**Kick-off: stacked 2x4 SFP+ press-fit cage with connectors**

A network switch maker needs a shielded receptacle for eight SFP+ modules, in two rows of four. It wants to press it into finished boards without solder. We plan 200,000 a year at a middle price: reliable, but bought on cost.

**Must fit (SFF-8432, SFF-8071)**
- Ports 14.0 x 8.95 mm, columns at 14.25. Modules are 13.55 x 8.55 and go in at most 47.5.
- Module card 1.0 thick, 20 pads. Connector nose 38.4 behind the mouth, at most 11.2 x 5.4; slot 9.4 x 1.3, at least 6 deep, its middle 2.75 from the face that the module's underside rests on.
- Module latch post 0.65 high, 2.65 wide at its holding face and narrowing inwards over 2.6; that face is 45 from the module's inner end.
- Panel opening 58.25 x 26.0, centred 12.9 above the board, in sheet 0.8 to 2.6 thick, about 4 behind the mouths. The cage must earth to it all round. The board ends 6 behind the mouths.
- Finished holes: 1.05 plated for the cage, 0.46 plated for signals, 1.6 plain. We choose their places.

**Targets**
- Depth at most 70 mm, mass at most 90 g.
- A latched module withstands a 90 N pull. Once released, it is pushed out with 11.5 to 22 N (INF-8074i).
- Insertion under 18 N, withdrawal under 12.5 N, 100 matings.
- 0.5 A per supply contact at 3.3 V; 10 Gb/s pairs of about 100 ohms.
- Eight modules give off 12 W. The switch draws air past at 2 m/s, which should warm by no more than 15 K.
- Air holes at most 3 mm across, for shielding.
- -40 to +85 C, indoors; plastics V-0.

**Making**
We stamp and mould connectors. Our assembly line has presses and fixtures but no soldering, and pieces must go together in straight moves. The customer presses the cage in with a flat block on its roof.

# The design

Lengths (x) run forward from the rear cover's outside, heights (z) from the roof's outside towards the board. Sizes are in mm.

## What the brief settles

Columns at 14.25 with ports 14.0 wide leave 0.25 for a wall. Two ports take 17.9 of a body that must pass a 26.0 opening. The hard loads are the 90 N pull on a small latch, the push-out force, and the press stroke on 197 pins and tails.

## Decisions

**1. Folded sheet, not a casting.** A zinc frame would need walls of about 0.5, and only 0.25 is free. All cage walls are nickel silver 0.25, which springs, takes folds and needs no plating against rust. Walls of 0.4 everywhere but the dividers would add about 16,000 mm² x 0.15 x 0.0087 g/mm³ = 21 g and break the mass limit.

**2. Rows belly to belly.** Modules latch on their underside. With both rows the same way up, each column needs a second hollow and a further plate under the lower port. Belly to belly, one U-shaped separator per column gives both rows their resting face and latch. The body is 25.2 high, with 6.8 between the rows.

**3. Latch tongues cut from the separator.** Each tongue is 5.1 wide and 13.5 long up to its holding edge: 130,000 x 5.1 x 0.25³ / (4 x 13.5³) = about 1 N/mm.
- It is set 0.6 into the port, so it follows a module through its 0.4 of height play.
- At full lift it bends 1.25, with about 335 MPa at the root.
- The hole is 3.2 wide at its holding edge and narrows rearwards, as the post does. A 2.65 post has 0.275 each side, and the module can shift 0.225.
- The 90 N pull and the kick-out spring's 13.7 N put 104 N on the strips beside the hole: 104 / ((5.1 - 3.2) x 0.25) = 219 MPa.
- A 50 degree lip leads the post in. The module's underside has already pressed the tongue flat when the post arrives.

**4. A separate kick-out spring.** Two arms lanced from the walls, 3 wide and giving 6 N each at 0.6, would be about 5.3 long and reach 1,000 MPa, too much for nickel silver. A frame of 301 spring strip carries one bow per port instead, 3.8 wide over a span of 13.2.
- The latched module stands 0.6 off the housing's face and the free bow 1.22, so it is pressed 0.62.
- The strip is 0.26 thick. Stiffness is 48 x 190,000 x 0.00557 / 13.2³ = 22.1 N/mm, so the force is 22.1 x 0.62 = 13.7 N. Strip of 0.25 would give 12 N, and only 11.3 N if 2% thin, which is under the 11.5 N of INF-8074i.
- The bow's inside radius is 22. Rolled flat it has 0.13 / 22.1 = 0.59% strain, and the housing stops it there.

**5. Connectors built from wafers.** The far row's card lies 19 above the board. Forty separately bent legs in one housing would be hard to keep evenly spaced. Ten wafers, each moulded round four flat contacts, hold them exactly. Neighbouring wafers carry equal traces side by side as pairs; only the tails step apart, by 0.75 each way.

**6. Contact beams.** They are phosphor bronze 0.2 thick, free for 8.1 to the touch point, and tapered. The free gap is 0.15, so a 1.0 card bends each by 0.43 with an estimated 0.63 N. Root stress is 0.63 x 8.1 / (0.2 x 0.66² / 6) = 350 MPa, or about 470 with the card 0.15 off centre.

**7. Thin fingers at the panel.** Fingers cut in the 0.25 shell would strain by 3 x 0.25 x 0.41 / (2 x 2.8²) = 2% and stay bent. A collar of phosphor bronze 0.05 strains 0.39%, at about 0.2 N a finger. Its 44 fingers stand 0.81 proud of the body. The opening presses them 0.41 at top and bottom and 0.31 at the sides.

**8. Press-fit order.** Eight posts reach 3.8 into the board, cage pins 2.5 and tails 1.7, so the posts align everything first. Cage eyes are 1.25 wide for 1.05 holes, tails 0.56 for 0.46. The housings' soles stop the stroke.

**9. Tabs, not solder.** Straight tabs pass through slits and are folded over. The separators' tabs stand out sideways, so the shell is stamped with its walls 10 degrees open, goes straight on, and is closed in a die.

## Making the pieces at 200,000 a year

- **Shell, floor plate, rear cover, dividers, separators:** progressive dies; one thickness, and windows or reliefs where pins meet bends.
- **Collar halves:** progressive die, from strip bought nickel plated; weld places are dimpled.
- **Kick-out spring:** progressive die; bows along the grain, both curved in one stroke.
- **Contacts:** eight shapes, in fast progressive dies; flat outlines with one small jog; gold at the tips, tin on the tails.
- **Wafers:** PBT-GF30 V0 moulded over the contacts, which pins in the mould hold at most 5 apart.
- **Housings:** PBT-GF30 V0 with 0.5 degree draft; two slides form the sole and the crown. No soldering heat reaches the resin, so PBT will do.

Bought in: strip, resin and plating.

## Assembly

1. Mould the wafers over their contacts.
2. Press ten wafers, the two kinds in turn, into each housing. Slip a kick-out spring over its noses.
3. Clinch each inner separator to its divider. Stack these pairs with the third divider and the outer separators.
4. Put the shell on and close its walls. Snap on the floor plate.
5. Slide on the collar halves and laser spot weld them.
6. Push in the four connectors from behind. Snap on the rear cover.
7. Fold the outer tabs, gauge the ports and test the circuits.

## Check against the brief

| Target | Verdict |
|---|---|
| Ports 14.0 x 8.95 at 14.25 | Met |
| Nose, slot, card height | Met: nose 11.0 x 4.4, slot 6.3 deep, middle at 2.75 |
| Panel and board edge | Met in size: fingers end 5.3 behind the mouths, the board 6. Earthing to be tested |
| Three hole sizes | Met: eyes 0.2 and 0.1 oversize, posts 1.55 |
| Depth 70 | Met: 62.75 over the rear tabs |
| Mass 90 g | Met: 74 g |
| Pull of 90 N | To be tested. The kick-out spring adds 13.7 N, so the latch must hold 104 N; the short bar in front of its hole is the weak place. Its flat alone would reach about 104 x 3.2 / 12 / (0.25 x 0.85² / 6) = 920 MPa, so the lip's share must be worked out first, and the bar deepened if that falls short |
| Push-out 11.5 to 22 N | Met at the drawn sizes, missed at the worst: the kick-out spring, whose own force INF-8074i limits, gives 13.7 N, and 12.9 N with strip 2% thin. If its bow is also 0.05 low, 22.1 x 0.94 x 0.57 = 11.8 N remain, and 22.1 x 0.94 x 0.52 = 10.8 N once the housing sits back its 0.05 to the rear cover. That play must go and the bow stand higher. About 4 N of contact friction leaves 13.7 - 4 = 9.7 N to move the module out |
| Insertion under 18 N | Missed with the kick-out spring: 13.7 + 4 = 17.7 N at the latch, and at least 22.1 x 0.82 + 4 = 22 N with a module pushed the full 47.5 in. To be tested without it: about 4 N of contact friction, and the latch's lip. As the spring alone may push with 22 N, the buyer must say whether the 18 N includes it; if so, the bow must be softer but stand higher, to keep 11.5 N at the latch |
| Withdrawal under 12.5 N | To be tested: about 4 N of contact friction |
| 100 matings | To be tested |
| 0.5 A | Not fully shown: the longest contact, about 71 milliohms, drops 36 mV and gives off 18 mW; its warming must be worked out |
| 100 ohm pairs, 10 Gb/s | To be tested |
| 12 W, 15 K | To be tested. The rear's 32 vents total 100 mm², with the connectors close behind them; even at 2 m/s that air alone would warm by 50 K, so air outside the cage must do most. The buyer must confirm at least 100 x 50 / 15 = 330 mm² of free way in all |
| Air holes 3 mm | Met by the vents, 2.0; other openings are larger, see below |
| -40 to +85 C | To be tested |
| Plastics V-0 | Met by the grade |
| Straight moves, no solder | Met: every piece goes on straight; a die then closes the shell's walls |
| Flat press block | Missed with a plain block over the whole roof, which would crush the collar's fingers; to be tested with a shorter, recessed one, see below |
| Middle price | Not costed; to be done before dies are ordered |

Weak spots that stay open:
- The block must end behind the collar, 10.6 from the mouths. A flat block bears on the rear cover's roof flange and the folded tabs, which stand 0.25 proud, so it loads the housings mainly at their rear. A shorter block, recessed for these, must be agreed with the customer.
- Other openings exceed 3 mm: 5.0 x 1.4 windows for the latch posts, and side-wall windows 3.9 wide where tabs are folded out. Behind x 14.6 the underside has no sheet at all; the board must close it. If the buyer's 3 mm holds for these too, they must shrink or be covered.
- The floor plate's snaps catch by only 0.1; the folded tabs hold it. The collar's catches do not grip its 0.05 sheet; welds and folded tabs hold it. Barbs lowered to 0.25 would catch both sheets fully, and aren't in the model yet.
- The collar needs a laser welding station besides the line's presses and fixtures, which the buyer has yet to agree to.
- PBT must fill 0.3 skins over the contacts, which needs a moulding trial.
- A damaged cage is replaced whole.

design.py (build123d, millimetres) builds the pieces and their assembly, and ends with product, the parts list, where each made piece names the folder of its shop programs. Its other words: bodies: what moves as one, the first standing still; joins: how the copies of a body hold; order: each copy with the way it comes from, and how far; show: about six seconds of the product at work; stands: false if it is held, hung or bolted down; mounted: what a wall, door or bench holds; part_of: the larger machine; limbs: a latch, tab or flap that bends as part of its piece; yearly: how many are made in a year; spec: the ratings, loads, sizes and flows of such a product.

FILE: design.py
"""Stacked 2x4 SFP+ press-fit cage, lying on its roof. x runs from the rear face to the mouths, z from the roof to the board side."""
from math import ceil, cos, pi, radians, sin, sqrt, tan

from build123d import *


# Cage. Ports: SFP cage to SFF-8432, 14.0 x 8.95
T, R = 0.25, 0.25  # sheet, inside radius
LENGTH, HEIGHT = 62.5, 25.2
PORT_W, PORT_H = 14.0, 8.95
PITCH = PORT_W + T
MID = HEIGHT / 2
COLUMNS = [(i - 1.5) * PITCH for i in range(4)]
DIVIDERS = [-PITCH, 0, PITCH]
WALL = 2 * PITCH  # middle of a side wall
SIDE = WALL + T / 2  # its outer face
BELLY = MID - T - PORT_H  # from mid-height to the belly side of a port
PLATE = BELLY - T / 2  # and to the middle of a separator plate
RIM = HEIGHT - T - R  # wall edges end where the bends over them begin
EDGE = T + R
SLIT, KEY_SLIT = T + 0.2, T + 0.15  # for the outer tabs, and for those in the dividers
SET_R, TAB_LEAD = 0.8 * T, 0.2  # inside radius of a clinched tab, and the chamfer that leads it in
SPLAY = 10  # the shell is stamped with its walls so far open, and is closed over the separators' straight tabs
SWING_ROOM = 0.05  # the walls' slits are so much higher, for the arc that they close on

# Press-fit pins for plated holes of 1.05
PINS = [19 + 8 * i for i in range(5)]
PIN = dict(width=1.25, beam=0.3, neck=0.5, height=2.8)
SHOULDER, PIN_SLOT, PIN_WINDOW = 1.5, 2.6, 2.0

# Vents
VENT, VENT_SPREAD = 2.0, 3.8
VENTS_A, VENTS_B = [7.5, 16.7, 25.6, 34.5, 42.9], [11.7, 21.2, 29.2, 38.8, 46.6]
SIDE_VENTS = {2.5: [*VENTS_A[2:], 51], 6.5: VENTS_B[1:], MID: VENTS_A, 18.4: VENTS_A, 21.0: VENTS_B}
FLOOR_VENTS, FLOOR_VENT_STEP = 39.2, 5.7
REAR_VENT_STEP = 4.05
ROOF_VENT_ROWS = 5

# Floor plate and rear cover
FLOOR_REAR, SKIRT, LOBE, LOBE_W = 14.6, 22.0, 21.0, 4.0
STOP_X, STOP_W, STOP_REACH = 21.3, 1.6, 0.6  # a wall tab that places the floor plate
COVER_FLANGE, COVER_SLANTS, LUG = 5.2, (1.8, 0.5), 1.8
REAR_SLOT, SEAT_W, SEAT_L = 4.2, 2.8, 1.6
REAR_RIM, RIM_NICKS = 25.1, [9.6, 12.2]

# Lances of the side walls: x, z, heading of the free end, width, length, barb
FLOOR_LANCES = [(x, 22.6, -90, 1.3, 1.1, 0.4) for x in (25.4, 41.4)]
COVER_LANCES = [(2.6, z, 0, 1.8, 1.4, 0.3) for z in (5.0, 18.2)]
COLLAR_LANCES = [(54.5, MID + s * 6.35, 180, 1.3, 1.1, 0.3) for s in (-1, 1)]
LANCES = FLOOR_LANCES + COVER_LANCES + COLLAR_LANCES

# Clinched tabs
FLOOR_TABS, TAB_W, TAB_REACH = [23, 39], 1.7, 0.9
ROOF_TABS = [7, 31]
COLLAR_TAB, COLLAR_TAB_W = 54.5, 1.3
REAR_TABS, REAR_TAB_W, REAR_REACH = [MID - 6.1, MID + 6.1], 2.0, 1.3
SIDE_TABS, SIDE_TAB_W, SIDE_REACH = [35.1, 49], 1.9, 1.1
KEYS, KEY_STAGGER, KEY_TAB_W, KEY_TAB_L = [20, 32, 44, 56], 1.4, 2.0, 0.9  # separator tabs in the dividers

# Wall tabs that hold the housings, and the windows that they are folded from
GUIDES, GUIDE_W, GUIDE_REACH = [(7.3, 7.2), (12.5, 4.2)], 3.2, 0.75
GUIDE_WINDOW_W, GUIDE_WINDOW_H, GUIDE_ROOT = 3.9, 2.45, 0.55

# EMI collar. A panel opening of 58.25 x 26.0 presses a finger 0.4, just until its tip lands, at 0.39% strain
COLLAR_T, COLLAR_REAR, COLLAR_EAR, EAR_H, SEAM = 0.05, 51.95, 46.5, 6.8, 0.2
WINDOW_REAR, FINGER_ROOT, FINGER_CREST, FINGER_TIP = 56.2, 61.3, 58.5, 57.2
FINGER_PITCH, FINGER_W, FINGER_RISE, TIP_RISE = 3.4, 3.0, 0.77, 0.68
LIFT = COLLAR_T + FINGER_RISE - 0.01
SIDE_FINGERS = 6.2  # from the seam to the middle finger
WELD_X, EAR_WELD, WELD_D, WELD_DEPTH = 61.65, (49.2, 1.8), 0.45, 0.02  # the marks of the welds are dimples from the die

# Latch for the SFF-8432 post of 2.65 x 2.6 x 0.65, whose face lies 45 before the module's end
LATCH_EDGE = LENGTH - 2.3
TONGUE_ROOT, TONGUE_W, TONGUE_GAP = LATCH_EDGE - 13.5, 5.1, 0.3
TONGUE_SET = 0.6  # into the port, so that it follows a module through its 0.4 of play
LATCH_HOLE = (3.2, 0.7, 0.9, 3.3)  # front width, the length that keeps it, rear width, whole length
LIP_X, LIP_L, LIP_ANGLE, LIP_CORNER = LATCH_EDGE + 0.85, 0.95, 50, 0.6  # the flat bar before the hole bears the post; the lip ends behind the web's bend line
WEB_WINDOW_W, WEB_WINDOW_H = 5.0, 1.4  # lets the post and the module's release through
LATCH_SWING = 6  # lifts the edge 0.15 clear of the post

# Connector. Card slots: SFP connector to SFF-8071, nose at most 11.2 wide, slot 9.4 x 1.3 and at least 6 deep
DRAFT = 0.5
BACK, FACE = T + 0.05, FLOOR_REAR
SOLE = HEIGHT + COLLAR_T + T  # the board's face: level with the tabs that are clinched over the collar
HOUSING_W, CORE_W, HOUSING_WALL = PORT_W - 0.2, 11.5, 1.2
NOSE_X, NOSE_W, NOSE_H = LENGTH - 38.4, 11.0, 4.4  # a module's shoulder passes 2.25 over its card
CARD = BELLY + 2.75  # from mid-height to a slot's middle, which is level with the card of a module that rests on its separator plate
SLOT_W, SLOT_H, SLOT_DEPTH, CHAMBER_H, CHAMBER_X = 9.4, 1.3, 6.3, 2.95, NOSE_X - 1.6
POSTS, POST_D, POST_H, POST_TIP, POST_LEAD = [(1.2, -5.5), (8.7, 5.5)], 1.55, 3.8, 0.9, 1.1
WAFERS, WAFER_T = 10, 0.8
WAFER_REAR, WAFER_FRONT = 1.15, 13.75
NOTCHES, NOTCH_Y, NOTCH_DEPTH = [(3.5, 7.4), (10.3, WAFER_FRONT)], 5.2, 2.5
SOLE_FRONT, NICK, NICK_W = FACE - 0.45, (7.7, 9.1), 0.4
POCKET_W, POCKET_Z = WAFERS * WAFER_T + 0.15, BACK + HOUSING_WALL
BEARER = MID - 3.2  # from mid-height to the ribs that the kick-out bows stand on

# Wafers: each has its own windows in the housing's face, and crush ribs centre the stack beside the tails
WAFER_KEYS = [[MID + level + step for level in (-9.7, 0, 9.7)] for step in (-0.7, 0.7)]  # a wafer of the wrong kind stands proud
WAFER_KEY_H, KEY_GRIP = 1.0, 0.04
CRUSH_Z, CRUSH_W, CRUSH = SOLE - 1.6, 0.4, 0.025
PINCH_D, PINCH_STEP = 1.0, 5  # holes of the mould's pins that hold the traces against the melt

# Contacts: a card of 1.0 bends each beam 0.43 with 0.63 N; one of 0.9 that lies on the slot's far wall still gets 0.3 N
CONTACT_T, TRACE, JOG = 0.2, 0.3, 0.2  # neighbouring traces make a pair of about 100 ohms
BEAM_ROOT, BEAM_Z, BEAM_W, ANCHOR = 13.0, 1.05, 0.66, 1.1
TOUCH_X, TOUCH_GAP = NOSE_X - 3, 0.15
ROWS = [(MID + port * CARD, side) for port in (-1, 1) for side in (-1, 1)]  # card height, and the side that the beam lies on
TAIL_X, TAIL_STEP, LEG_Z = 2.2, 1.5, SOLE - 2.5
TAIL = dict(width=0.56, beam=0.18, neck=0.3, height=1.7)  # for plated holes of 0.46

# Kick-out spring, 11.5 to 22 N by INF-8074i: a latched module presses its bow 0.62 with 13.7 N
SPRING_T, BOW_SPAN, BOW_ANGLE = 0.26, 13.2, 14
BOW_R = 22  # it rolls flat onto the housing's face, which is the module's stop, so its strain never passes 0.59%
BOW_IN, BOW_OUT = CARD + NOSE_H / 2 + 0.05, MID - T - 0.15
RAIL_Y, RAIL_W, FOOT_IN = NOSE_W / 2 + 0.05, 0.5, MID - GUIDES[1][1] + 0.3  # rails and feet pass the guide tabs by 0.2
RAIL_ROOM = 0.56  # between the housing's face and the separator's rear corners


def section(points, t=T, r=R):
    """Bent sheet seen edge on, from the corners of its middle line."""
    points = [Vector(p) for p in points]
    normals = [Vector(0, 0, 1).cross(b - a).normalized() for a, b in zip(points, points[1:])]
    mitres = [(a + b) * (t / 2 / (1 + a.dot(b))) for a, b in zip(normals[:1] + normals, normals + normals[-1:])]
    left, right = ([p + m * side for p, m in zip(points, mitres)] for side in (1, -1))
    with BuildSketch() as s:
        outline(*[(p.X, p.Y) for p in right + left[::-1]])
        for i in range(1, len(normals)):
            inside, outside = (left, right) if normals[i - 1].cross(normals[i]).Z > 0 else (right, left)
            fillet(s.vertices().sort_by_distance(inside[i])[0], r)
            fillet(s.vertices().sort_by_distance(outside[i])[0], r + t)
    return s.sketch


def strip(plane, points, width, t=T, r=R):
    """A bent tab, centred on the plane of its section."""
    with BuildPart() as p:
        with BuildSketch(plane):
            add(section(points, t, r))
        extrude(amount=width / 2, both=True)
    return p.part


def clinch(plane, root, face, reach, width, bent):
    """A tab that rises along the plane's y through a sheet and is folded over its face, or is still straight."""
    with BuildPart() as p:
        if bent:
            add(strip(plane, [(0, root), (0, face + T / 2), (reach, face + T / 2)], width, r=SET_R))
        else:
            with BuildSketch(plane):
                span(-T / 2, T / 2, root, face + T / 2 + reach - (2 - pi / 2) * (SET_R + T / 2))
            extrude(amount=width / 2, both=True)
        chamfer(sheared(p.edges()).sort_by(Axis(plane.origin, plane.x_dir if bent else plane.y_dir))[-2:], TAB_LEAD)
    return p.part


def sheared(edges, t=T):
    """The edges that run through a sheet."""
    return edges.filter_by(GeomType.LINE).filter_by(lambda e: abs(e.length - t) < 1e-3)


def span(u0, u1, v0, v1, mode=Mode.ADD):
    """Draws a rectangle between two pairs of limits."""
    with Locations(((u0 + u1) / 2, (v0 + v1) / 2)):
        Rectangle(abs(u1 - u0), abs(v1 - v0), mode=mode)


def outline(*points, mode=Mode.ADD):
    """Draws a polygon whichever way round its points run."""
    area = sum(a[0] * b[1] - b[0] * a[1] for a, b in zip(points, points[1:] + points[:1]))
    Polygon(*(points if area > 0 else points[::-1]), align=None, mode=mode)


def eye(width, beam, neck, height):
    """An eye-of-the-needle pin that stands on the origin."""
    with BuildSketch() as s:
        outline((-neck / 2, 0), (neck / 2, 0), (neck / 2, 0.85 * height), (neck / 3, height), (-neck / 3, height), (-neck / 2, 0.85 * height))
        with Locations((0, 0.48 * height)):
            Ellipse(width / 2, 0.42 * height)
            Ellipse(width / 2 - beam, 0.42 * height - 1.2 * beam - 0.05, mode=Mode.SUBTRACT)
    return s.sketch


def pins(places, root):
    """Draws cage pins with their shoulders."""
    pin = eye(**PIN)
    with Locations(*[(u, 0) for u in places]):
        span(-SHOULDER / 2, SHOULDER / 2, root, HEIGHT)
    with Locations(*[(u, HEIGHT) for u in places]):
        add(pin)


def staggered(first, step, rows):
    """Vent places of all columns as (along, y): two and one in turn."""
    return [(first + i * step, c + y) for c in COLUMNS for i in range(rows) for y in ([0] if i % 2 else [-VENT_SPREAD, VENT_SPREAD])]


def side_vents(mode=Mode.ADD):
    with Locations(*[(x, z) for z, xs in SIDE_VENTS.items() for x in xs]):
        Circle(VENT / 2, mode=mode)


def guide_windows(mode=Mode.ADD):
    for x, z in GUIDES:
        span(x - GUIDE_WINDOW_W / 2, x + GUIDE_WINDOW_W / 2, z + GUIDE_ROOT - GUIDE_WINDOW_H, z + GUIDE_ROOT, mode)


def guide(x, z, y, way):
    """The tab that is folded out of a guide window."""
    return strip(Plane.YZ.offset(x), [(y, z + GUIDE_ROOT), (y, z), (y + way * (GUIDE_REACH + T / 2), z)], GUIDE_W)


def catch_windows(lances, z0=0):
    """Draws the windows that snap over these lances, with 0.25 to spare at the tip."""
    for x, z, heading, w, l, barb in lances:
        with Locations(Location((x, z - z0), heading)):
            span(-l / 2 - 0.05, sqrt(l * l - barb * barb) - l / 2 + 0.25, -w / 2 - 0.2, w / 2 + 0.2)


def make_shell():
    wall = Plane.XZ.offset(WALL - T / 2)
    with BuildPart() as p:
        with BuildSketch(Plane.YZ.offset(EDGE)):
            add(section([(0, T / 2), (-WALL, T / 2), (-WALL, RIM)]))
        extrude(amount=LENGTH - EDGE)
        with BuildSketch(wall):
            span(EDGE, FLOOR_REAR - 0.1, RIM, REAR_RIM)
            span(0, EDGE, MID - LUG / 2, MID + LUG / 2)
            pins(PINS, RIM)
        extrude(amount=T)
        with BuildSketch(wall):
            side_vents()
            guide_windows()
            with Locations(*[(x, MID + s * PLATE + SWING_ROOM / 2) for x in SIDE_TABS for s in (-1, 1)]):
                Rectangle(SIDE_TAB_W + 0.2, SLIT + SWING_ROOM)
            with Locations(*[(x, REAR_RIM) for x in RIM_NICKS]):
                Circle(0.25)
            span(STOP_X - STOP_W / 2 - 0.3, STOP_X + STOP_W / 2 + 0.3, RIM - 0.4, RIM)
            for x, z, heading, w, l, _ in LANCES:
                with Locations((x, z)):
                    Rectangle(l, w, rotation=heading)
        extrude(amount=T, mode=Mode.SUBTRACT)
        for x, z, heading, w, l, barb in LANCES:
            along, tip = Vector(cos(radians(heading)), 0, sin(radians(heading))), sqrt(l * l - barb * barb) - l / 2
            with BuildSketch(Plane((x, -WALL, z), along, along.cross(Vector(0, -1, 0)))):
                outline((-l / 2, -T / 2), (tip, barb - T / 2), (tip, barb + T / 2), (-l / 2, T / 2))
            extrude(amount=w / 2, both=True)
        for x, z in GUIDES:
            add(guide(x, z, -WALL, 1))
        add(strip(Plane.YZ.offset(STOP_X), [(-WALL, RIM - 0.4), (-WALL, HEIGHT - T / 2), (STOP_REACH + T / 2 - WALL, HEIGHT - T / 2)], STOP_W))
        mirror(about=Plane.XZ)  # the far side
        with BuildSketch():
            with Locations((0, -PITCH), (0, PITCH)):
                span(0, EDGE, -LUG / 2, LUG / 2)
        extrude(amount=T)
        with BuildSketch():  # vents and slits of the roof
            with Locations(*staggered(FLOOR_VENTS - 3 * FLOOR_VENT_STEP, FLOOR_VENT_STEP, ROOF_VENT_ROWS)):
                Circle(VENT / 2)
            with Locations(*[(x, y) for x in ROOF_TABS for y in DIVIDERS]):
                Rectangle(TAB_W + 0.2, SLIT)
            with Locations(*[(COLLAR_TAB, y) for y in DIVIDERS]):
                Rectangle(COLLAR_TAB_W + 0.2, SLIT)
        extrude(amount=T, mode=Mode.SUBTRACT)
    return p.part


def make_floor_plate():
    top, skirt_end = HEIGHT - T / 2, PINS[-1] - PIN_WINDOW / 2 - 0.1
    with BuildPart() as p:
        with BuildSketch(Plane.YZ.offset(FLOOR_REAR)):
            add(section([(-WALL - T, LOBE), (-WALL - T, top), (WALL + T, top), (WALL + T, LOBE)]))
        extrude(amount=skirt_end - FLOOR_REAR)
        with BuildSketch(Plane.XZ):  # flanges: lobes, catch windows, and a slant beside the collar
            span(FLOOR_REAR, skirt_end, LOBE, SKIRT)
            for x, *_ in FLOOR_LANCES:
                span(x - LOBE_W / 2, x + LOBE_W / 2, LOBE, SKIRT, Mode.SUBTRACT)
            catch_windows(FLOOR_LANCES)
            outline((skirt_end - 1, SKIRT), (skirt_end, SKIRT), (skirt_end, SKIRT + 1))
        extrude(amount=SIDE + T, both=True, mode=Mode.SUBTRACT)
        with BuildSketch(Plane.XY.offset(HEIGHT - T)):
            span(skirt_end, LENGTH, EDGE - SIDE, SIDE - EDGE)
        extrude(amount=T)
        with BuildSketch(Plane.XY.offset(RIM - 0.5)):
            with Locations(*staggered(FLOOR_VENTS - FLOOR_VENT_STEP, FLOOR_VENT_STEP, 3)):
                Circle(VENT / 2)
            with Locations(*[(x, y) for x in PINS[:-1] + FLOOR_TABS for y in DIVIDERS]):
                SlotOverall(PIN_SLOT, SLIT)
            with Locations(*[(0, y) for y in DIVIDERS]):
                span(PINS[-1] - PIN_SLOT / 2, COLLAR_TAB + COLLAR_TAB_W / 2 + 0.1, -SLIT / 2, SLIT / 2)
            for s in (-1, 1):  # windows through the bends for the walls' pins and stops
                for x in PINS[:-1]:
                    span(x - PIN_WINDOW / 2, x + PIN_WINDOW / 2, s * (SIDE - EDGE), s * (SIDE + T))
                span(PINS[0], STOP_X, s * (SIDE - EDGE), s * (SIDE + T))
                span(STOP_X - STOP_W / 2 - 0.1, STOP_X + STOP_W / 2 + 0.1, s * (SIDE - T - STOP_REACH - 0.1), s * (SIDE + T))
        extrude(amount=1, mode=Mode.SUBTRACT)
    return p.part


def make_rear_cover():
    low, half = EDGE + 0.1, SIDE - 0.6
    with BuildPart() as p:
        with BuildSketch(Plane.XY.offset(low)):
            add(section([(COVER_FLANGE, -WALL - T), (T / 2, -WALL - T), (T / 2, WALL + T), (COVER_FLANGE, WALL + T)]))
        extrude(amount=RIM - low)
        with BuildSketch(Plane.XZ):
            outline((EDGE + 0.2, low), (COVER_FLANGE, low), (COVER_FLANGE, low + COVER_SLANTS[0]))
            outline((EDGE + 0.2, RIM), (COVER_FLANGE, RIM), (COVER_FLANGE, RIM - COVER_SLANTS[1]))
            catch_windows(COVER_LANCES)
        extrude(amount=SIDE + T, both=True, mode=Mode.SUBTRACT)
        add(strip(Plane.XZ, [(T / 2, low), (T / 2, -T / 2), (COVER_FLANGE, -T / 2)], 2 * half))  # the flange on the roof
        with BuildSketch(Plane.YZ):
            pins([c + y for c in COLUMNS for y in (-VENT_SPREAD, 0, VENT_SPREAD)], RIM)
        extrude(amount=T)
        with BuildSketch(Plane.YZ):
            with Locations(*[(y, z) for z, y in staggered(MID - 2 * REAR_VENT_STEP, REAR_VENT_STEP, 5)]):
                Circle(VENT / 2)
            with Locations(*[(y, z) for y in DIVIDERS for z in REAR_TABS]):  # slits, each with a sprung seat for its tab
                SlotOverall(REAR_SLOT, SLIT, rotation=90)
                for s in (-1, 1):
                    span(-SEAT_L, 0, s * SEAT_W / 2, s * (SEAT_W / 2 + T))
            for s in (-1, 1):  # windows in the bends for the shell's lugs
                span(s * half, s * (SIDE + T), MID - LUG / 2 - 0.1, MID + LUG / 2 + 0.1)
                span(s * PITCH - LUG / 2 - 0.1, s * PITCH + LUG / 2 + 0.1, -T, low)
        extrude(amount=EDGE + 0.3, mode=Mode.SUBTRACT)
    return p.part


def make_divider(bent=True):
    with BuildPart() as p:
        with BuildSketch(Plane.XZ):
            span(EDGE, LENGTH, T, RIM)
            span(T, EDGE, EDGE, RIM)
            span(FLOOR_REAR + 0.2, LENGTH, RIM, HEIGHT - T)
            pins(PINS, RIM)
            side_vents(Mode.SUBTRACT)
            guide_windows(Mode.SUBTRACT)
            with Locations(*[(x + d * KEY_STAGGER, MID + s * (BELLY + 0.05 - KEY_SLIT / 2)) for x in KEYS for d in (-1, 1) for s in (-1, 1)]):
                Rectangle(KEY_TAB_W + 0.1, KEY_SLIT, mode=Mode.SUBTRACT)
        extrude(amount=T / 2, both=True)
        for (x, z), way in zip(GUIDES, (1, -1)):
            add(guide(x, z, 0, way))
        for s, places in ((1, FLOOR_TABS), (-1, ROOF_TABS)):
            for x, w, face in [(x, TAB_W, MID) for x in places] + [(COLLAR_TAB, COLLAR_TAB_W, MID + COLLAR_T)]:
                add(clinch(Plane((x, 0, MID), (0, -s, 0), (-1, 0, 0)), MID - T, face, TAB_REACH, w, bent))
        for z in REAR_TABS:
            add(clinch(Plane((0, 0, z), (0, -1, 0), (0, 0, -1)), -T, 0, REAR_REACH, REAR_TAB_W, bent))
    return p.part


def tongue():
    """The latch of the upper plate: a leaf that leans into the port, with a hole for the post and a lip that leads it in."""
    knee = TONGUE_ROOT + 0.5
    crest = PLATE + TONGUE_SET * (LIP_X - knee) / (LATCH_EDGE - knee)
    lip = (LIP_X + LIP_L * cos(radians(LIP_ANGLE)), crest - LIP_L * sin(radians(LIP_ANGLE)))
    wide, straight, narrow, long = LATCH_HOLE
    edge = [(LATCH_EDGE, wide / 2), (LATCH_EDGE - straight, wide / 2), (LATCH_EDGE - long, narrow / 2)]
    with BuildPart() as p:
        add(strip(Plane.XZ, [(TONGUE_ROOT, PLATE), (knee, PLATE), (LIP_X, crest), lip], TONGUE_W))
        chamfer(sheared(p.edges()).sort_by(Axis.X)[-2:], LIP_CORNER)
        with BuildSketch() as hole:
            outline(*edge, *[(x, -y) for x, y in edge[::-1]])
            fillet(hole.vertices(), 0.2)
        extrude(amount=MID, mode=Mode.SUBTRACT)
    return p.part

def channel(neighbours):
    """A U about mid-height with a latch in each plate, keys on its +y side, and notches for its neighbours' tabs"""
    half, front = PORT_W / 2, LENGTH - T / 2
    with BuildPart() as p:
        add(strip(Plane.XZ, [(FACE, PLATE), (front, PLATE), (front, -PLATE), (FACE, -PLATE)], PORT_W))
        for s in (-1, 1):
            with BuildSketch(Plane.XY.offset(s * BELLY)):
                span(TONGUE_ROOT, LENGTH - EDGE - 0.1, -TONGUE_W / 2 - TONGUE_GAP, TONGUE_W / 2 + TONGUE_GAP)
                span(TONGUE_ROOT, LENGTH, -WEB_WINDOW_W / 2, WEB_WINDOW_W / 2)
                with Locations((FLOOR_VENTS - FLOOR_VENT_STEP, 0)), GridLocations(2 * FLOOR_VENT_STEP, 2 * VENT_SPREAD, 2, 2):
                    Circle(VENT / 2)
                with Locations(*[(x - s * y * KEY_STAGGER, y * half) for x in KEYS for y in neighbours]):
                    Rectangle(KEY_TAB_W + 0.4, 2 * KEY_TAB_L - 0.2)
                for y in (-1, 1):  # the kick-out spring's rails are caught here
                    span(FACE, FACE + RAIL_ROOM, y * (RAIL_Y - 0.2), y * half)
            extrude(amount=-s * WEB_WINDOW_H, mode=Mode.SUBTRACT)
            with BuildSketch(Plane.XY.offset(s * PLATE)):
                with Locations(*[(x + s * KEY_STAGGER, half) for x in KEYS]):
                    RectangleRounded(KEY_TAB_W, 2 * KEY_TAB_L, 0.4)
            extrude(amount=T / 2, both=True)
        with Locations(Rotation(0, 0, 0), Rotation(180, 0, 0)):
            add(tongue())
    return p.part


def make_inner_separator(bent=True):
    """Its eight tabs on the -y side are clinched over a divider, inside the next channel"""
    with BuildPart() as p:
        add(channel(neighbours=(-1, 1)))
        for x in KEYS:
            for s in (-1, 1):
                add(clinch(Plane((x - s * KEY_STAGGER, 0, s * PLATE), (0, 0, -s), (-s, 0, 0)), PORT_W / 2, PORT_W / 2 + T, SIDE_REACH, KEY_TAB_W, bent))
    return p.part


def make_outer_separator(bent=True):
    with BuildPart() as p:
        add(channel(neighbours=(1,)))
        for x, face in zip(SIDE_TABS, (0, COLLAR_T)):
            for s in (-1, 1):
                add(clinch(Plane((x, 0, s * PLATE), (0, 0, 1), (1, 0, 0)), PORT_W / 2, PORT_W / 2 + T + face, SIDE_REACH, SIDE_TAB_W, bent))
    return p.part


def finger_seats():
    """Planes on the collar's outside at the middle of each finger, z pointing outward."""
    across = [Plane((0, c + (i - 1.5) * FINGER_PITCH, MID + COLLAR_T), (1, 0, 0), (0, 0, 1)) for c in COLUMNS for i in range(4)]
    return across + [Plane((0, s * (SIDE + COLLAR_T), SIDE_FINGERS + i * FINGER_PITCH), (1, 0, 0), (0, s, 0)) for s in (-1, 1) for i in (-1, 0, 1)]


def weld_spots():
    ears = [Plane((EAR_WELD[0], s * (SIDE + COLLAR_T), EAR_WELD[1]), (1, 0, 0), (0, s, 0)) for s in (-1, 1)]
    return ears + [Plane(seat.origin + (WELD_X, 0, 0), seat.x_dir, seat.z_dir) for seat in finger_seats()]


def make_collar():
    """One half, with the seam at z = 0."""
    t = COLLAR_T
    y, z = SIDE + t / 2, MID + t / 2
    with BuildPart() as finger:
        add(strip(Plane.XZ, [(FINGER_ROOT, -t / 2), (FINGER_ROOT - 0.45, -t / 2), (FINGER_CREST, FINGER_RISE - t / 2), (FINGER_TIP, TIP_RISE - t / 2)], FINGER_W, t, 1.0))
        fillet(sheared(finger.edges(), t).sort_by(Axis.X)[:2], 0.5)
    with BuildPart() as p:
        with BuildSketch(Plane.YZ.offset(COLLAR_EAR)):
            add(section([(-y, SEAM / 2), (-y, z), (y, z), (y, SEAM / 2)], t, EDGE))
        extrude(amount=LENGTH - COLLAR_EAR)
        with BuildSketch(Plane.XZ):
            outline((COLLAR_EAR, EAR_H), (COLLAR_REAR, MID - 0.7), (COLLAR_REAR, MID + t), (COLLAR_EAR, MID + t))
            span(COLLAR_EAR, SIDE_TABS[1] + SIDE_TAB_W / 2 + 0.1, PLATE - SLIT / 2, PLATE + SLIT / 2)
            span(WINDOW_REAR, FINGER_ROOT, SIDE_FINGERS - 1.5 * FINGER_PITCH - 0.25, SIDE_FINGERS + 1.5 * FINGER_PITCH + 0.25)
            catch_windows(COLLAR_LANCES[1:], MID)
        extrude(amount=SIDE + t, both=True, mode=Mode.SUBTRACT)
        fillet(p.edges().filter_by(Axis.Y).group_by(Axis.X)[0].filter_by_position(Axis.Z, 0, 1), 0.5)
        with BuildSketch(Plane.XY.offset(MID)):
            for c in COLUMNS:
                span(WINDOW_REAR, FINGER_ROOT, c - 2 * FINGER_PITCH, c + 2 * FINGER_PITCH)
            for d in DIVIDERS:
                span(COLLAR_REAR, COLLAR_TAB + COLLAR_TAB_W / 2 + 0.1, d - SLIT / 2, d + SLIT / 2)
        extrude(amount=t, mode=Mode.SUBTRACT)
        with Locations(*finger_seats()):
            add(finger.part)
        with Locations(*weld_spots()):
            Cylinder(WELD_D / 2, 2 * WELD_DEPTH, mode=Mode.SUBTRACT)
    return p.part


def make_kick_out_spring():
    """Two bows, one beyond each nose, whose feet stand on the housing's face and are tied by two rails"""
    half, slope = BOW_SPAN / 2, radians(BOW_ANGLE)
    foot = SPRING_T / 2 * cos(slope)
    with BuildPart() as p:
        add(strip(Plane.XY, [(foot, -half), (foot + half * tan(slope), 0), (foot, half)], 2 * BOW_OUT, SPRING_T, BOW_R))
        with BuildSketch(Plane.YZ):
            RectangleRounded(2 * RAIL_Y, 2 * BOW_IN, 0.15)
            with GridLocations(2 * (RAIL_Y + RAIL_W + 1), 1, 2, 1):
                RectangleRounded(2, 2 * FOOT_IN, 0.25)
        extrude(amount=half, mode=Mode.SUBTRACT)
    return p.part


def card_slots():
    """The two card slots with their funnels."""
    with BuildPart() as p:
        for s in (-1, 1):
            with BuildSketch(Plane.YZ.offset(NOSE_X - SLOT_DEPTH)), Locations((0, MID + s * CARD)):
                Rectangle(SLOT_W - 0.05, SLOT_H - 0.05)
            extrude(amount=SLOT_DEPTH, taper=-DRAFT)
            with BuildSketch(Plane.YZ.offset(NOSE_X)), Locations((0, MID + s * CARD)):
                Rectangle(SLOT_W + 0.7, SLOT_H + 0.7)
            extrude(amount=-0.6, taper=35)
    return p.part


def make_housing():
    half, lean = HOUSING_W / 2, tan(radians(DRAFT))
    with BuildPart() as p:
        with BuildSketch(Plane.YZ.offset(BACK)):
            span(-CORE_W / 2, CORE_W / 2, 0, SOLE + 1)
        extrude(amount=FACE - BACK, taper=DRAFT)
        with BuildSketch(Plane.YZ.offset(BACK)):  # three ribs: two bear the kick-out bows, one lies between the guide tabs
            span(-half, half, 0, MID - BEARER)
            span(-half, half, GUIDES[1][1] + T / 2 + 0.05, GUIDES[0][1] - T / 2 - 0.1)
            span(-half, half, MID + BEARER, SOLE + 1)
        extrude(amount=FACE - BACK, taper=DRAFT)
        split(bisect_by=Plane.XY.offset(SOLE), keep=Keep.BOTTOM)
        split(bisect_by=Plane.XY.offset(BACK), keep=Keep.TOP)  # flat under the roof, where the press bears
        for s in (-1, 1):  # noses
            with BuildSketch(Plane.YZ.offset(FACE)), Locations((0, MID + s * CARD)):
                Rectangle(NOSE_W, NOSE_H)
            extrude(amount=NOSE_X - FACE, taper=DRAFT)
        chamfer(p.edges().group_by(Axis.X)[-1], 0.2)
        with BuildSketch(Plane.YZ.offset(BACK)):  # wafer pocket
            grow = (WAFER_FRONT - BACK) * lean
            span(-POCKET_W / 2 - grow, POCKET_W / 2 + grow, POCKET_Z - grow, SOLE + 1)
        extrude(amount=WAFER_FRONT - BACK, taper=DRAFT, mode=Mode.SUBTRACT)
        for s in (-1, 1):  # beam chambers
            with BuildSketch(Plane.YZ.offset(WAFER_FRONT)), Locations((0, MID + s * CARD)):
                Rectangle(POCKET_W, CHAMBER_H)
            extrude(amount=CHAMBER_X - WAFER_FRONT, taper=DRAFT, mode=Mode.SUBTRACT)
        with BuildSketch(Plane.YZ.offset(WAFER_FRONT)):  # windows for the wafers' keys
            with Locations(*[(y, z) for kind in (0, 1) for y in wafer_places(kind, [0]) for z in WAFER_KEYS[kind]]):
                Rectangle(WAFER_T + 0.02, WAFER_KEY_H - KEY_GRIP)
        extrude(amount=FACE - WAFER_FRONT, mode=Mode.SUBTRACT)
        with BuildSketch(Plane.XY.offset(CRUSH_Z)):  # crush ribs
            crest, root = WAFERS * WAFER_T / 2 - CRUSH, POCKET_W / 2 + grow
            for s in (-1, 1):
                outline((BACK, s * root), (WAFER_REAR + 0.5, s * crest), (WAFER_FRONT, s * crest), (WAFER_FRONT, s * root))
        extrude(amount=CRUSH_W / 2, both=True)
        with BuildSketch(Plane.YZ.offset(CHAMBER_X)):  # combs whose tapered teeth part the beams' tips
            for z, side in ROWS:
                with Locations((-side * JOG, z + side * (CHAMBER_H + SLOT_H) / 4)), GridLocations(WAFER_T, 1, WAFERS - 1, 1):
                    Rectangle(WAFER_T / 2, (CHAMBER_H - SLOT_H) / 2 + 0.3)
        extrude(amount=-0.9, taper=6)
        add(card_slots(), mode=Mode.SUBTRACT)
        with BuildSketch(Plane.XY.offset(SOLE)):
            for s in (-1, 1):
                for x0, x1 in NOTCHES:
                    span(x0, x1, s * NOTCH_Y, s * half)
        extrude(amount=-NOTCH_DEPTH, mode=Mode.SUBTRACT)
        with BuildSketch(Plane.XY.offset(SOLE)):
            span(SOLE_FRONT, FACE, -half, half)
            span(*NICK, -POCKET_W / 2 - NICK_W, 0)
            for y0, y1 in (-half, -NOTCH_Y), (-POCKET_W / 2, POCKET_W / 2), (NOTCH_Y, half):
                span(WAFER_FRONT, FACE, y0, y1)
        extrude(amount=RIM - SOLE, mode=Mode.SUBTRACT)
        for x, y in POSTS:  # for drilled holes of 1.6
            with BuildSketch(Plane((x, y, SOLE), (1, 0, 0), (0, -1, 0))):
                outline((0, 0), (POST_D / 2, 0), (POST_D / 2 - 0.03, POST_H - POST_LEAD), (POST_TIP / 2, POST_H), (0, POST_H))
            revolve(axis=Axis((x, y, 0), (0, 0, 1)))
    return p.part


def tail_x(kind, row):
    return TAIL_X + (2 * row + kind) * TAIL_STEP


def route(row):
    """A trace's corners and inside radius. Both kinds run side by side, so that the two of a pair are equally long."""
    card, side = ROWS[row]
    leg, z = tail_x(0.5, row), card + side * BEAM_Z
    return [(leg, LEG_Z), (leg, z), (BEAM_ROOT, z)], min(3, max(TRACE, BEAM_ROOT - ANCHOR - leg - TRACE))


def make_contact(kind, row):
    """Kind 0 or 1 is the wafer, which staggers the tails."""
    (card, side), (corners, radius) = ROWS[row], route(row)
    x, leg = tail_x(kind, row), corners[0][0]
    edges = [(BEAM_ROOT - ANCHOR, BEAM_Z - TRACE / 2, BEAM_Z + TRACE / 2),  # x, inner and outer edge: tapered for an even strain
             *[(u, BEAM_Z - BEAM_W / 2, BEAM_Z + BEAM_W / 2) for u in (BEAM_ROOT - 0.7, BEAM_ROOT)],
             (TOUCH_X - 3, 0.66, 1.08), (TOUCH_X - 1, 0.5, 0.82), (TOUCH_X, TOUCH_GAP / 2 - 0.07, 0.45), (TOUCH_X + 0.85, 0.62, 0.72)]
    beam = [(u, inner) for u, inner, _ in edges] + [(u, outer) for u, _, outer in edges[::-1]]
    path = [(BACK, 0), (WAFER_FRONT + 0.8, 0), (WAFER_FRONT + 1.5, -side * JOG), (NOSE_X, -side * JOG)]
    tail = eye(**TAIL)
    with BuildPart() as p:
        with BuildSketch(Plane.XZ) as s:
            add(section([(x, SOLE), (x, SOLE - 0.9), (leg, SOLE - 2), (leg, LEG_Z)], TRACE, TRACE))
            add(section(corners, TRACE, radius))
            outline(*[(u, card + side * v) for u, v in beam])
            fillet(s.vertices().sort_by_distance((TOUCH_X, card, 0))[0], 0.4)
            with Locations((x, SOLE)):
                add(tail)
        extrude(amount=WAFER_T, both=True)
        with BuildSketch():  # the jog that sets the two rows of a slot 0.4 out of step
            add(section(path, CONTACT_T, 2 * CONTACT_T))
        extrude(amount=SOLE + TAIL["height"], mode=Mode.INTERSECT)
    return p.part


def pinches():
    """Places along the four traces, evenly spread, where the mould holds them."""
    lines = [FilletPolyline(corners, radius=radius + TRACE / 2) for corners, radius in map(route, range(len(ROWS)))]
    return [Wire(line.edges()) @ (i / n) for line in lines for n in [ceil(line.length / PINCH_STEP)] for i in range(n)]


def make_wafer(kind):
    low, holes = POCKET_Z - (WAFER_FRONT - BACK) * tan(radians(DRAFT)), pinches()
    tip, h = FACE - WAFER_FRONT - 0.05, WAFER_KEY_H / 2
    with BuildPart() as p:
        with BuildSketch(Plane.XZ):  # its heel bears on the rear cover, its keys are pressed into the housing's face
            outline((BACK, low), (WAFER_FRONT, POCKET_Z), (WAFER_FRONT, SOLE), (WAFER_REAR, SOLE), (WAFER_REAR, MID), (BACK, MID - 1.6))
            with Locations(*[(WAFER_FRONT, z) for z in WAFER_KEYS[kind]]):
                outline((0, -h), (tip - 0.2, -h), (tip, 0.15 - h), (tip, h - 0.15), (tip - 0.2, h), (0, h))
            with Locations((0, MID - CARD), (0, MID + CARD)):
                span(BEAM_ROOT, WAFER_FRONT, -CHAMBER_H / 2, CHAMBER_H / 2, Mode.SUBTRACT)
            with Locations(*holes):
                Circle(PINCH_D / 2, mode=Mode.SUBTRACT)
        extrude(amount=WAFER_T / 2, both=True)
        for row in range(len(ROWS)):
            add(make_contact(kind, row), mode=Mode.SUBTRACT)
    return p.part


def wafer_places(kind, columns=COLUMNS):
    return [c + ((WAFERS - 1) / 2 - i) * WAFER_T for c in columns for i in range(kind, WAFERS, 2)]


if __name__ == "__main__":
    collar, divider, housing, spring = make_collar(), make_divider(), make_housing(), make_kick_out_spring()
    inner, outer = make_inner_separator(), make_outer_separator()
    wafer = [make_wafer(kind) for kind in (0, 1)]
    contact = [[make_contact(kind, row) for row in range(4)] for kind in (0, 1)]
    a, b = ([Location((0, y, LIFT)) for y in wafer_places(kind)] for kind in (0, 1))
    assembly = Compound(children=[
        Location((0, 0, LIFT)) * make_shell(),  # Shell-1
        Location((0, 0, LIFT)) * make_floor_plate(),  # Floor plate-1
        Location((0, 0, LIFT)) * make_rear_cover(),  # Rear cover-1
        *[Location((0, y, LIFT)) * divider for y in DIVIDERS],  # Divider
        Location((0, COLUMNS[0], LIFT + MID)) * outer,  # Outer separator-1
        Location((0, COLUMNS[3], LIFT + MID), (180, 0, 0)) * outer,  # Outer separator-2
        *[Location((0, y, LIFT + MID)) * inner for y in COLUMNS[1:3]],  # Inner separator
        Location((0, 0, LIFT + MID)) * collar,  # EMI collar-1
        Location((0, 0, LIFT + MID), (180, 0, 0)) * collar,  # EMI collar-2
        *[Location((0, y, LIFT)) * housing for y in COLUMNS],  # Connector housing
        *[Location((FACE, y, LIFT + MID)) * spring for y in COLUMNS],  # Kick-out spring
        *[place * wafer[0] for place in a],  # Wafer A
        *[place * wafer[1] for place in b],  # Wafer B
        *[place * contact[0][0] for place in a],  # Contact A1
        *[place * contact[0][1] for place in a],  # Contact A2
        *[place * contact[0][2] for place in a],  # Contact A3
        *[place * contact[0][3] for place in a],  # Contact A4
        *[place * contact[1][0] for place in b],  # Contact B1
        *[place * contact[1][1] for place in b],  # Contact B2
        *[place * contact[1][2] for place in b],  # Contact B3
        *[place * contact[1][3] for place in b],  # Contact B4
    ])


def piece(name, material, finish, **more):
    return {name: {"folder": name.lower().replace(" ", "_").replace("-", "_"), "material": material, "finish": finish, **more}}


def put(names, way, travel):
    return {"put": names, "from": way, "travel": travel}


def connector(n):
    """Steps that build connector n: its wafers are pressed in from behind, its spring is slipped over the noses."""
    steps = [{"put": [f"Connector housing-{n + 1}"]}]
    for i in range(WAFERS):
        kind, copy = "AB"[i % 2], n * WAFERS // 2 + i // 2 + 1
        # A wafer is not slid onto its contacts but moulded round them
        contacts = [f"Contact {kind}{row}-{copy}" for row in (1, 2, 3, 4)]
        steps += [{"group": f"wafer {kind}{copy}", "steps": [{"put": contacts[::2]}, put(contacts[1::2], [0, -1, 0], 2), put([f"Wafer {kind}-{copy}"], [0, 1, 0], 2)]},
                  put([f"@wafer {kind}{copy}"], [-1, 0, 0], 25)]
    return {"group": f"connector {n + 1}", "steps": steps + [put([f"Kick-out spring-{n + 1}"], [1, 0, 0], 12)]}


SHEET, BRONZE, SPRING_STRIP = "nickel silver", "phosphor bronze", "stainless spring steel 301"
RESIN = "PBT-GF30 V0"
SEPARATORS = ["Outer separator-1", "Inner separator-1", "Inner separator-2", "Outer separator-2"]
TURNED = [1, 1, 1, -1]  # the far separator is the near one turned over
LATCHES = [{"name": f"latch {n + 1}{'ab'[s * turn > 0]}", "of": name, "range": [0, LATCH_SWING],
            "at": [TONGUE_ROOT, COLUMNS[n], LIFT + MID + s * turn * PLATE], "axis": [0, s * turn, 0],
            "box": [[TONGUE_ROOT + 0.1, -TONGUE_W / 2 - 0.1, s * PLATE - 1], [LENGTH - EDGE - 0.15, TONGUE_W / 2 + 0.1, s * PLATE + 1]]}
           for n, (name, turn) in enumerate(zip(SEPARATORS, TURNED)) for s in (-turn, turn)]

product = {
    "name": "2x4 SFP+ press-fit cage",
    "yearly": 200000,
    "part_of": "network switch",
    "stands": False,
    "mounted": ["Shell-1", "Rear cover-1", "Divider-1", "Divider-2", "Divider-3"],  # by their own pins; the connectors' tails and posts are in the board too
    "pieces": {
        **piece("Shell", SHEET, SHEET, set=True), **piece("Floor plate", SHEET, SHEET), **piece("Rear cover", SHEET, SHEET),
        **piece("Divider", SHEET, SHEET, set=True), **piece("Outer separator", SHEET, SHEET, set=True), **piece("Inner separator", SHEET, SHEET, set=True),
        **piece("EMI collar", BRONZE, SHEET),  # its strip is bought nickel plated, and looks like the cage's sheet
        **piece("Kick-out spring", SPRING_STRIP, "stainless steel"),
        **piece("Connector housing", RESIN, "black plastic"), **piece("Wafer A", RESIN, "black plastic"), **piece("Wafer B", RESIN, "black plastic"),
        # Contacts have nickel all over, gold on their tips and tin only on their tails
        **{k: v for kind in "AB" for row in (1, 2, 3, 4) for k, v in piece(f"Contact {kind}{row}", BRONZE, "tin").items()},
    },
    "bodies": {"cage": ["Shell-1"]},
    "joins": [
        *[[name, "Shell-1", "snap"] for name in ("Floor plate-1", "Rear cover-1")],
        # Each stake is a tab folded over a slit, and none is upset
        *[[f"Divider-{n}", name, "stake"] for n in (1, 2, 3) for name in ("Shell-1", "Floor plate-1", "Rear cover-1", "EMI collar-1", "EMI collar-2")],
        *[[f"Outer separator-{n}", "Shell-1", "stake"] for n in (1, 2)],  # the front tabs also fold over open slots in the collars' ears
        *[[f"Inner separator-{n}", f"Divider-{n}", "stake"] for n in (1, 2)],
        *[[f"EMI collar-{n}", "Shell-1", "snap"] for n in (1, 2)],
        *[[f"EMI collar-{n}", "Shell-1", "weld"] for n in (1, 2)], ["EMI collar-1", "Floor plate-1", "weld"],  # laser spots from outside, at the dimples
        *[[f"Wafer {kind}-{n}", f"Contact {kind}{row}-{n}", "overmould"] for kind in "AB" for n in range(1, 2 * WAFERS + 1) for row in (1, 2, 3, 4)],
        *[[f"Wafer {kind}-{n + 1}", f"Connector housing-{2 * n // WAFERS + 1}", "press"] for kind in "AB" for n in range(2 * WAFERS)],
    ],
    "limbs": LATCHES,  # fingers, contact beams, eyes and kick-out bows also bend, under panel, module and board
    "order": [
        # Each inner separator is clinched to its divider first; then the core is stacked on its keys
        *[{"group": f"pair {n}", "steps": [{"put": [f"Divider-{n}"]}, put([SEPARATORS[n]], [0, 1, 0], 3)]} for n in (1, 2)],
        {"put": [SEPARATORS[0]]},
        *[put([name], [0, 1, 0], 3) for name in ("@pair 1", "@pair 2", "Divider-3", SEPARATORS[3])],
        put(["Shell-1"], [0, 0, -1], 30),  # with its walls still open; a die then closes them over the separators' tabs
        put(["Floor plate-1"], [0, 0, 1], 8),
        put(["EMI collar-1"], [1, 0, 0], 18), put(["EMI collar-2"], [1, 0, 0], 18),
        *[step for n in range(4) for step in (connector(n), put([f"@connector {n + 1}"], [-1, 0, 0], 28))],
        put(["Rear cover-1"], [-1, 0, 0], 8),  # then the outer tabs are clinched
    ],
    "show": [{"move": {latch["name"]: swing for latch in LATCHES[i::2]}, "seconds": 1.5} for i in (0, 1) for swing in (LATCH_SWING, 0)],
    # In service only the modules are swapped; the cage stays on its board
    "spec": {"mates": [["Shell-1", "SFP cage"]], "volts": 3.3, "celsius": [-40, 85], "size": [62.8, 58.9, 30.1], "grams": 74,
             "amps": {f"Contact {kind}1-3": 0.5 for kind in "AB"},  # the two supply contacts of one port, for all eight
             "air": {"in": [1, 0, 0], "watts": 12, "rise": 15, "m_s": 2},  # the host's air, for eight modules of 1.5 W; with these fitted, most of it passes outside the cage
             "loads": [{"on": SEPARATORS[1], "newtons": 90, "way": [1, 0, 0], "at": [LATCH_EDGE, COLUMNS[1], LIFT + MID + PLATE + TONGUE_SET]}]},  # a pull on a latched module
}
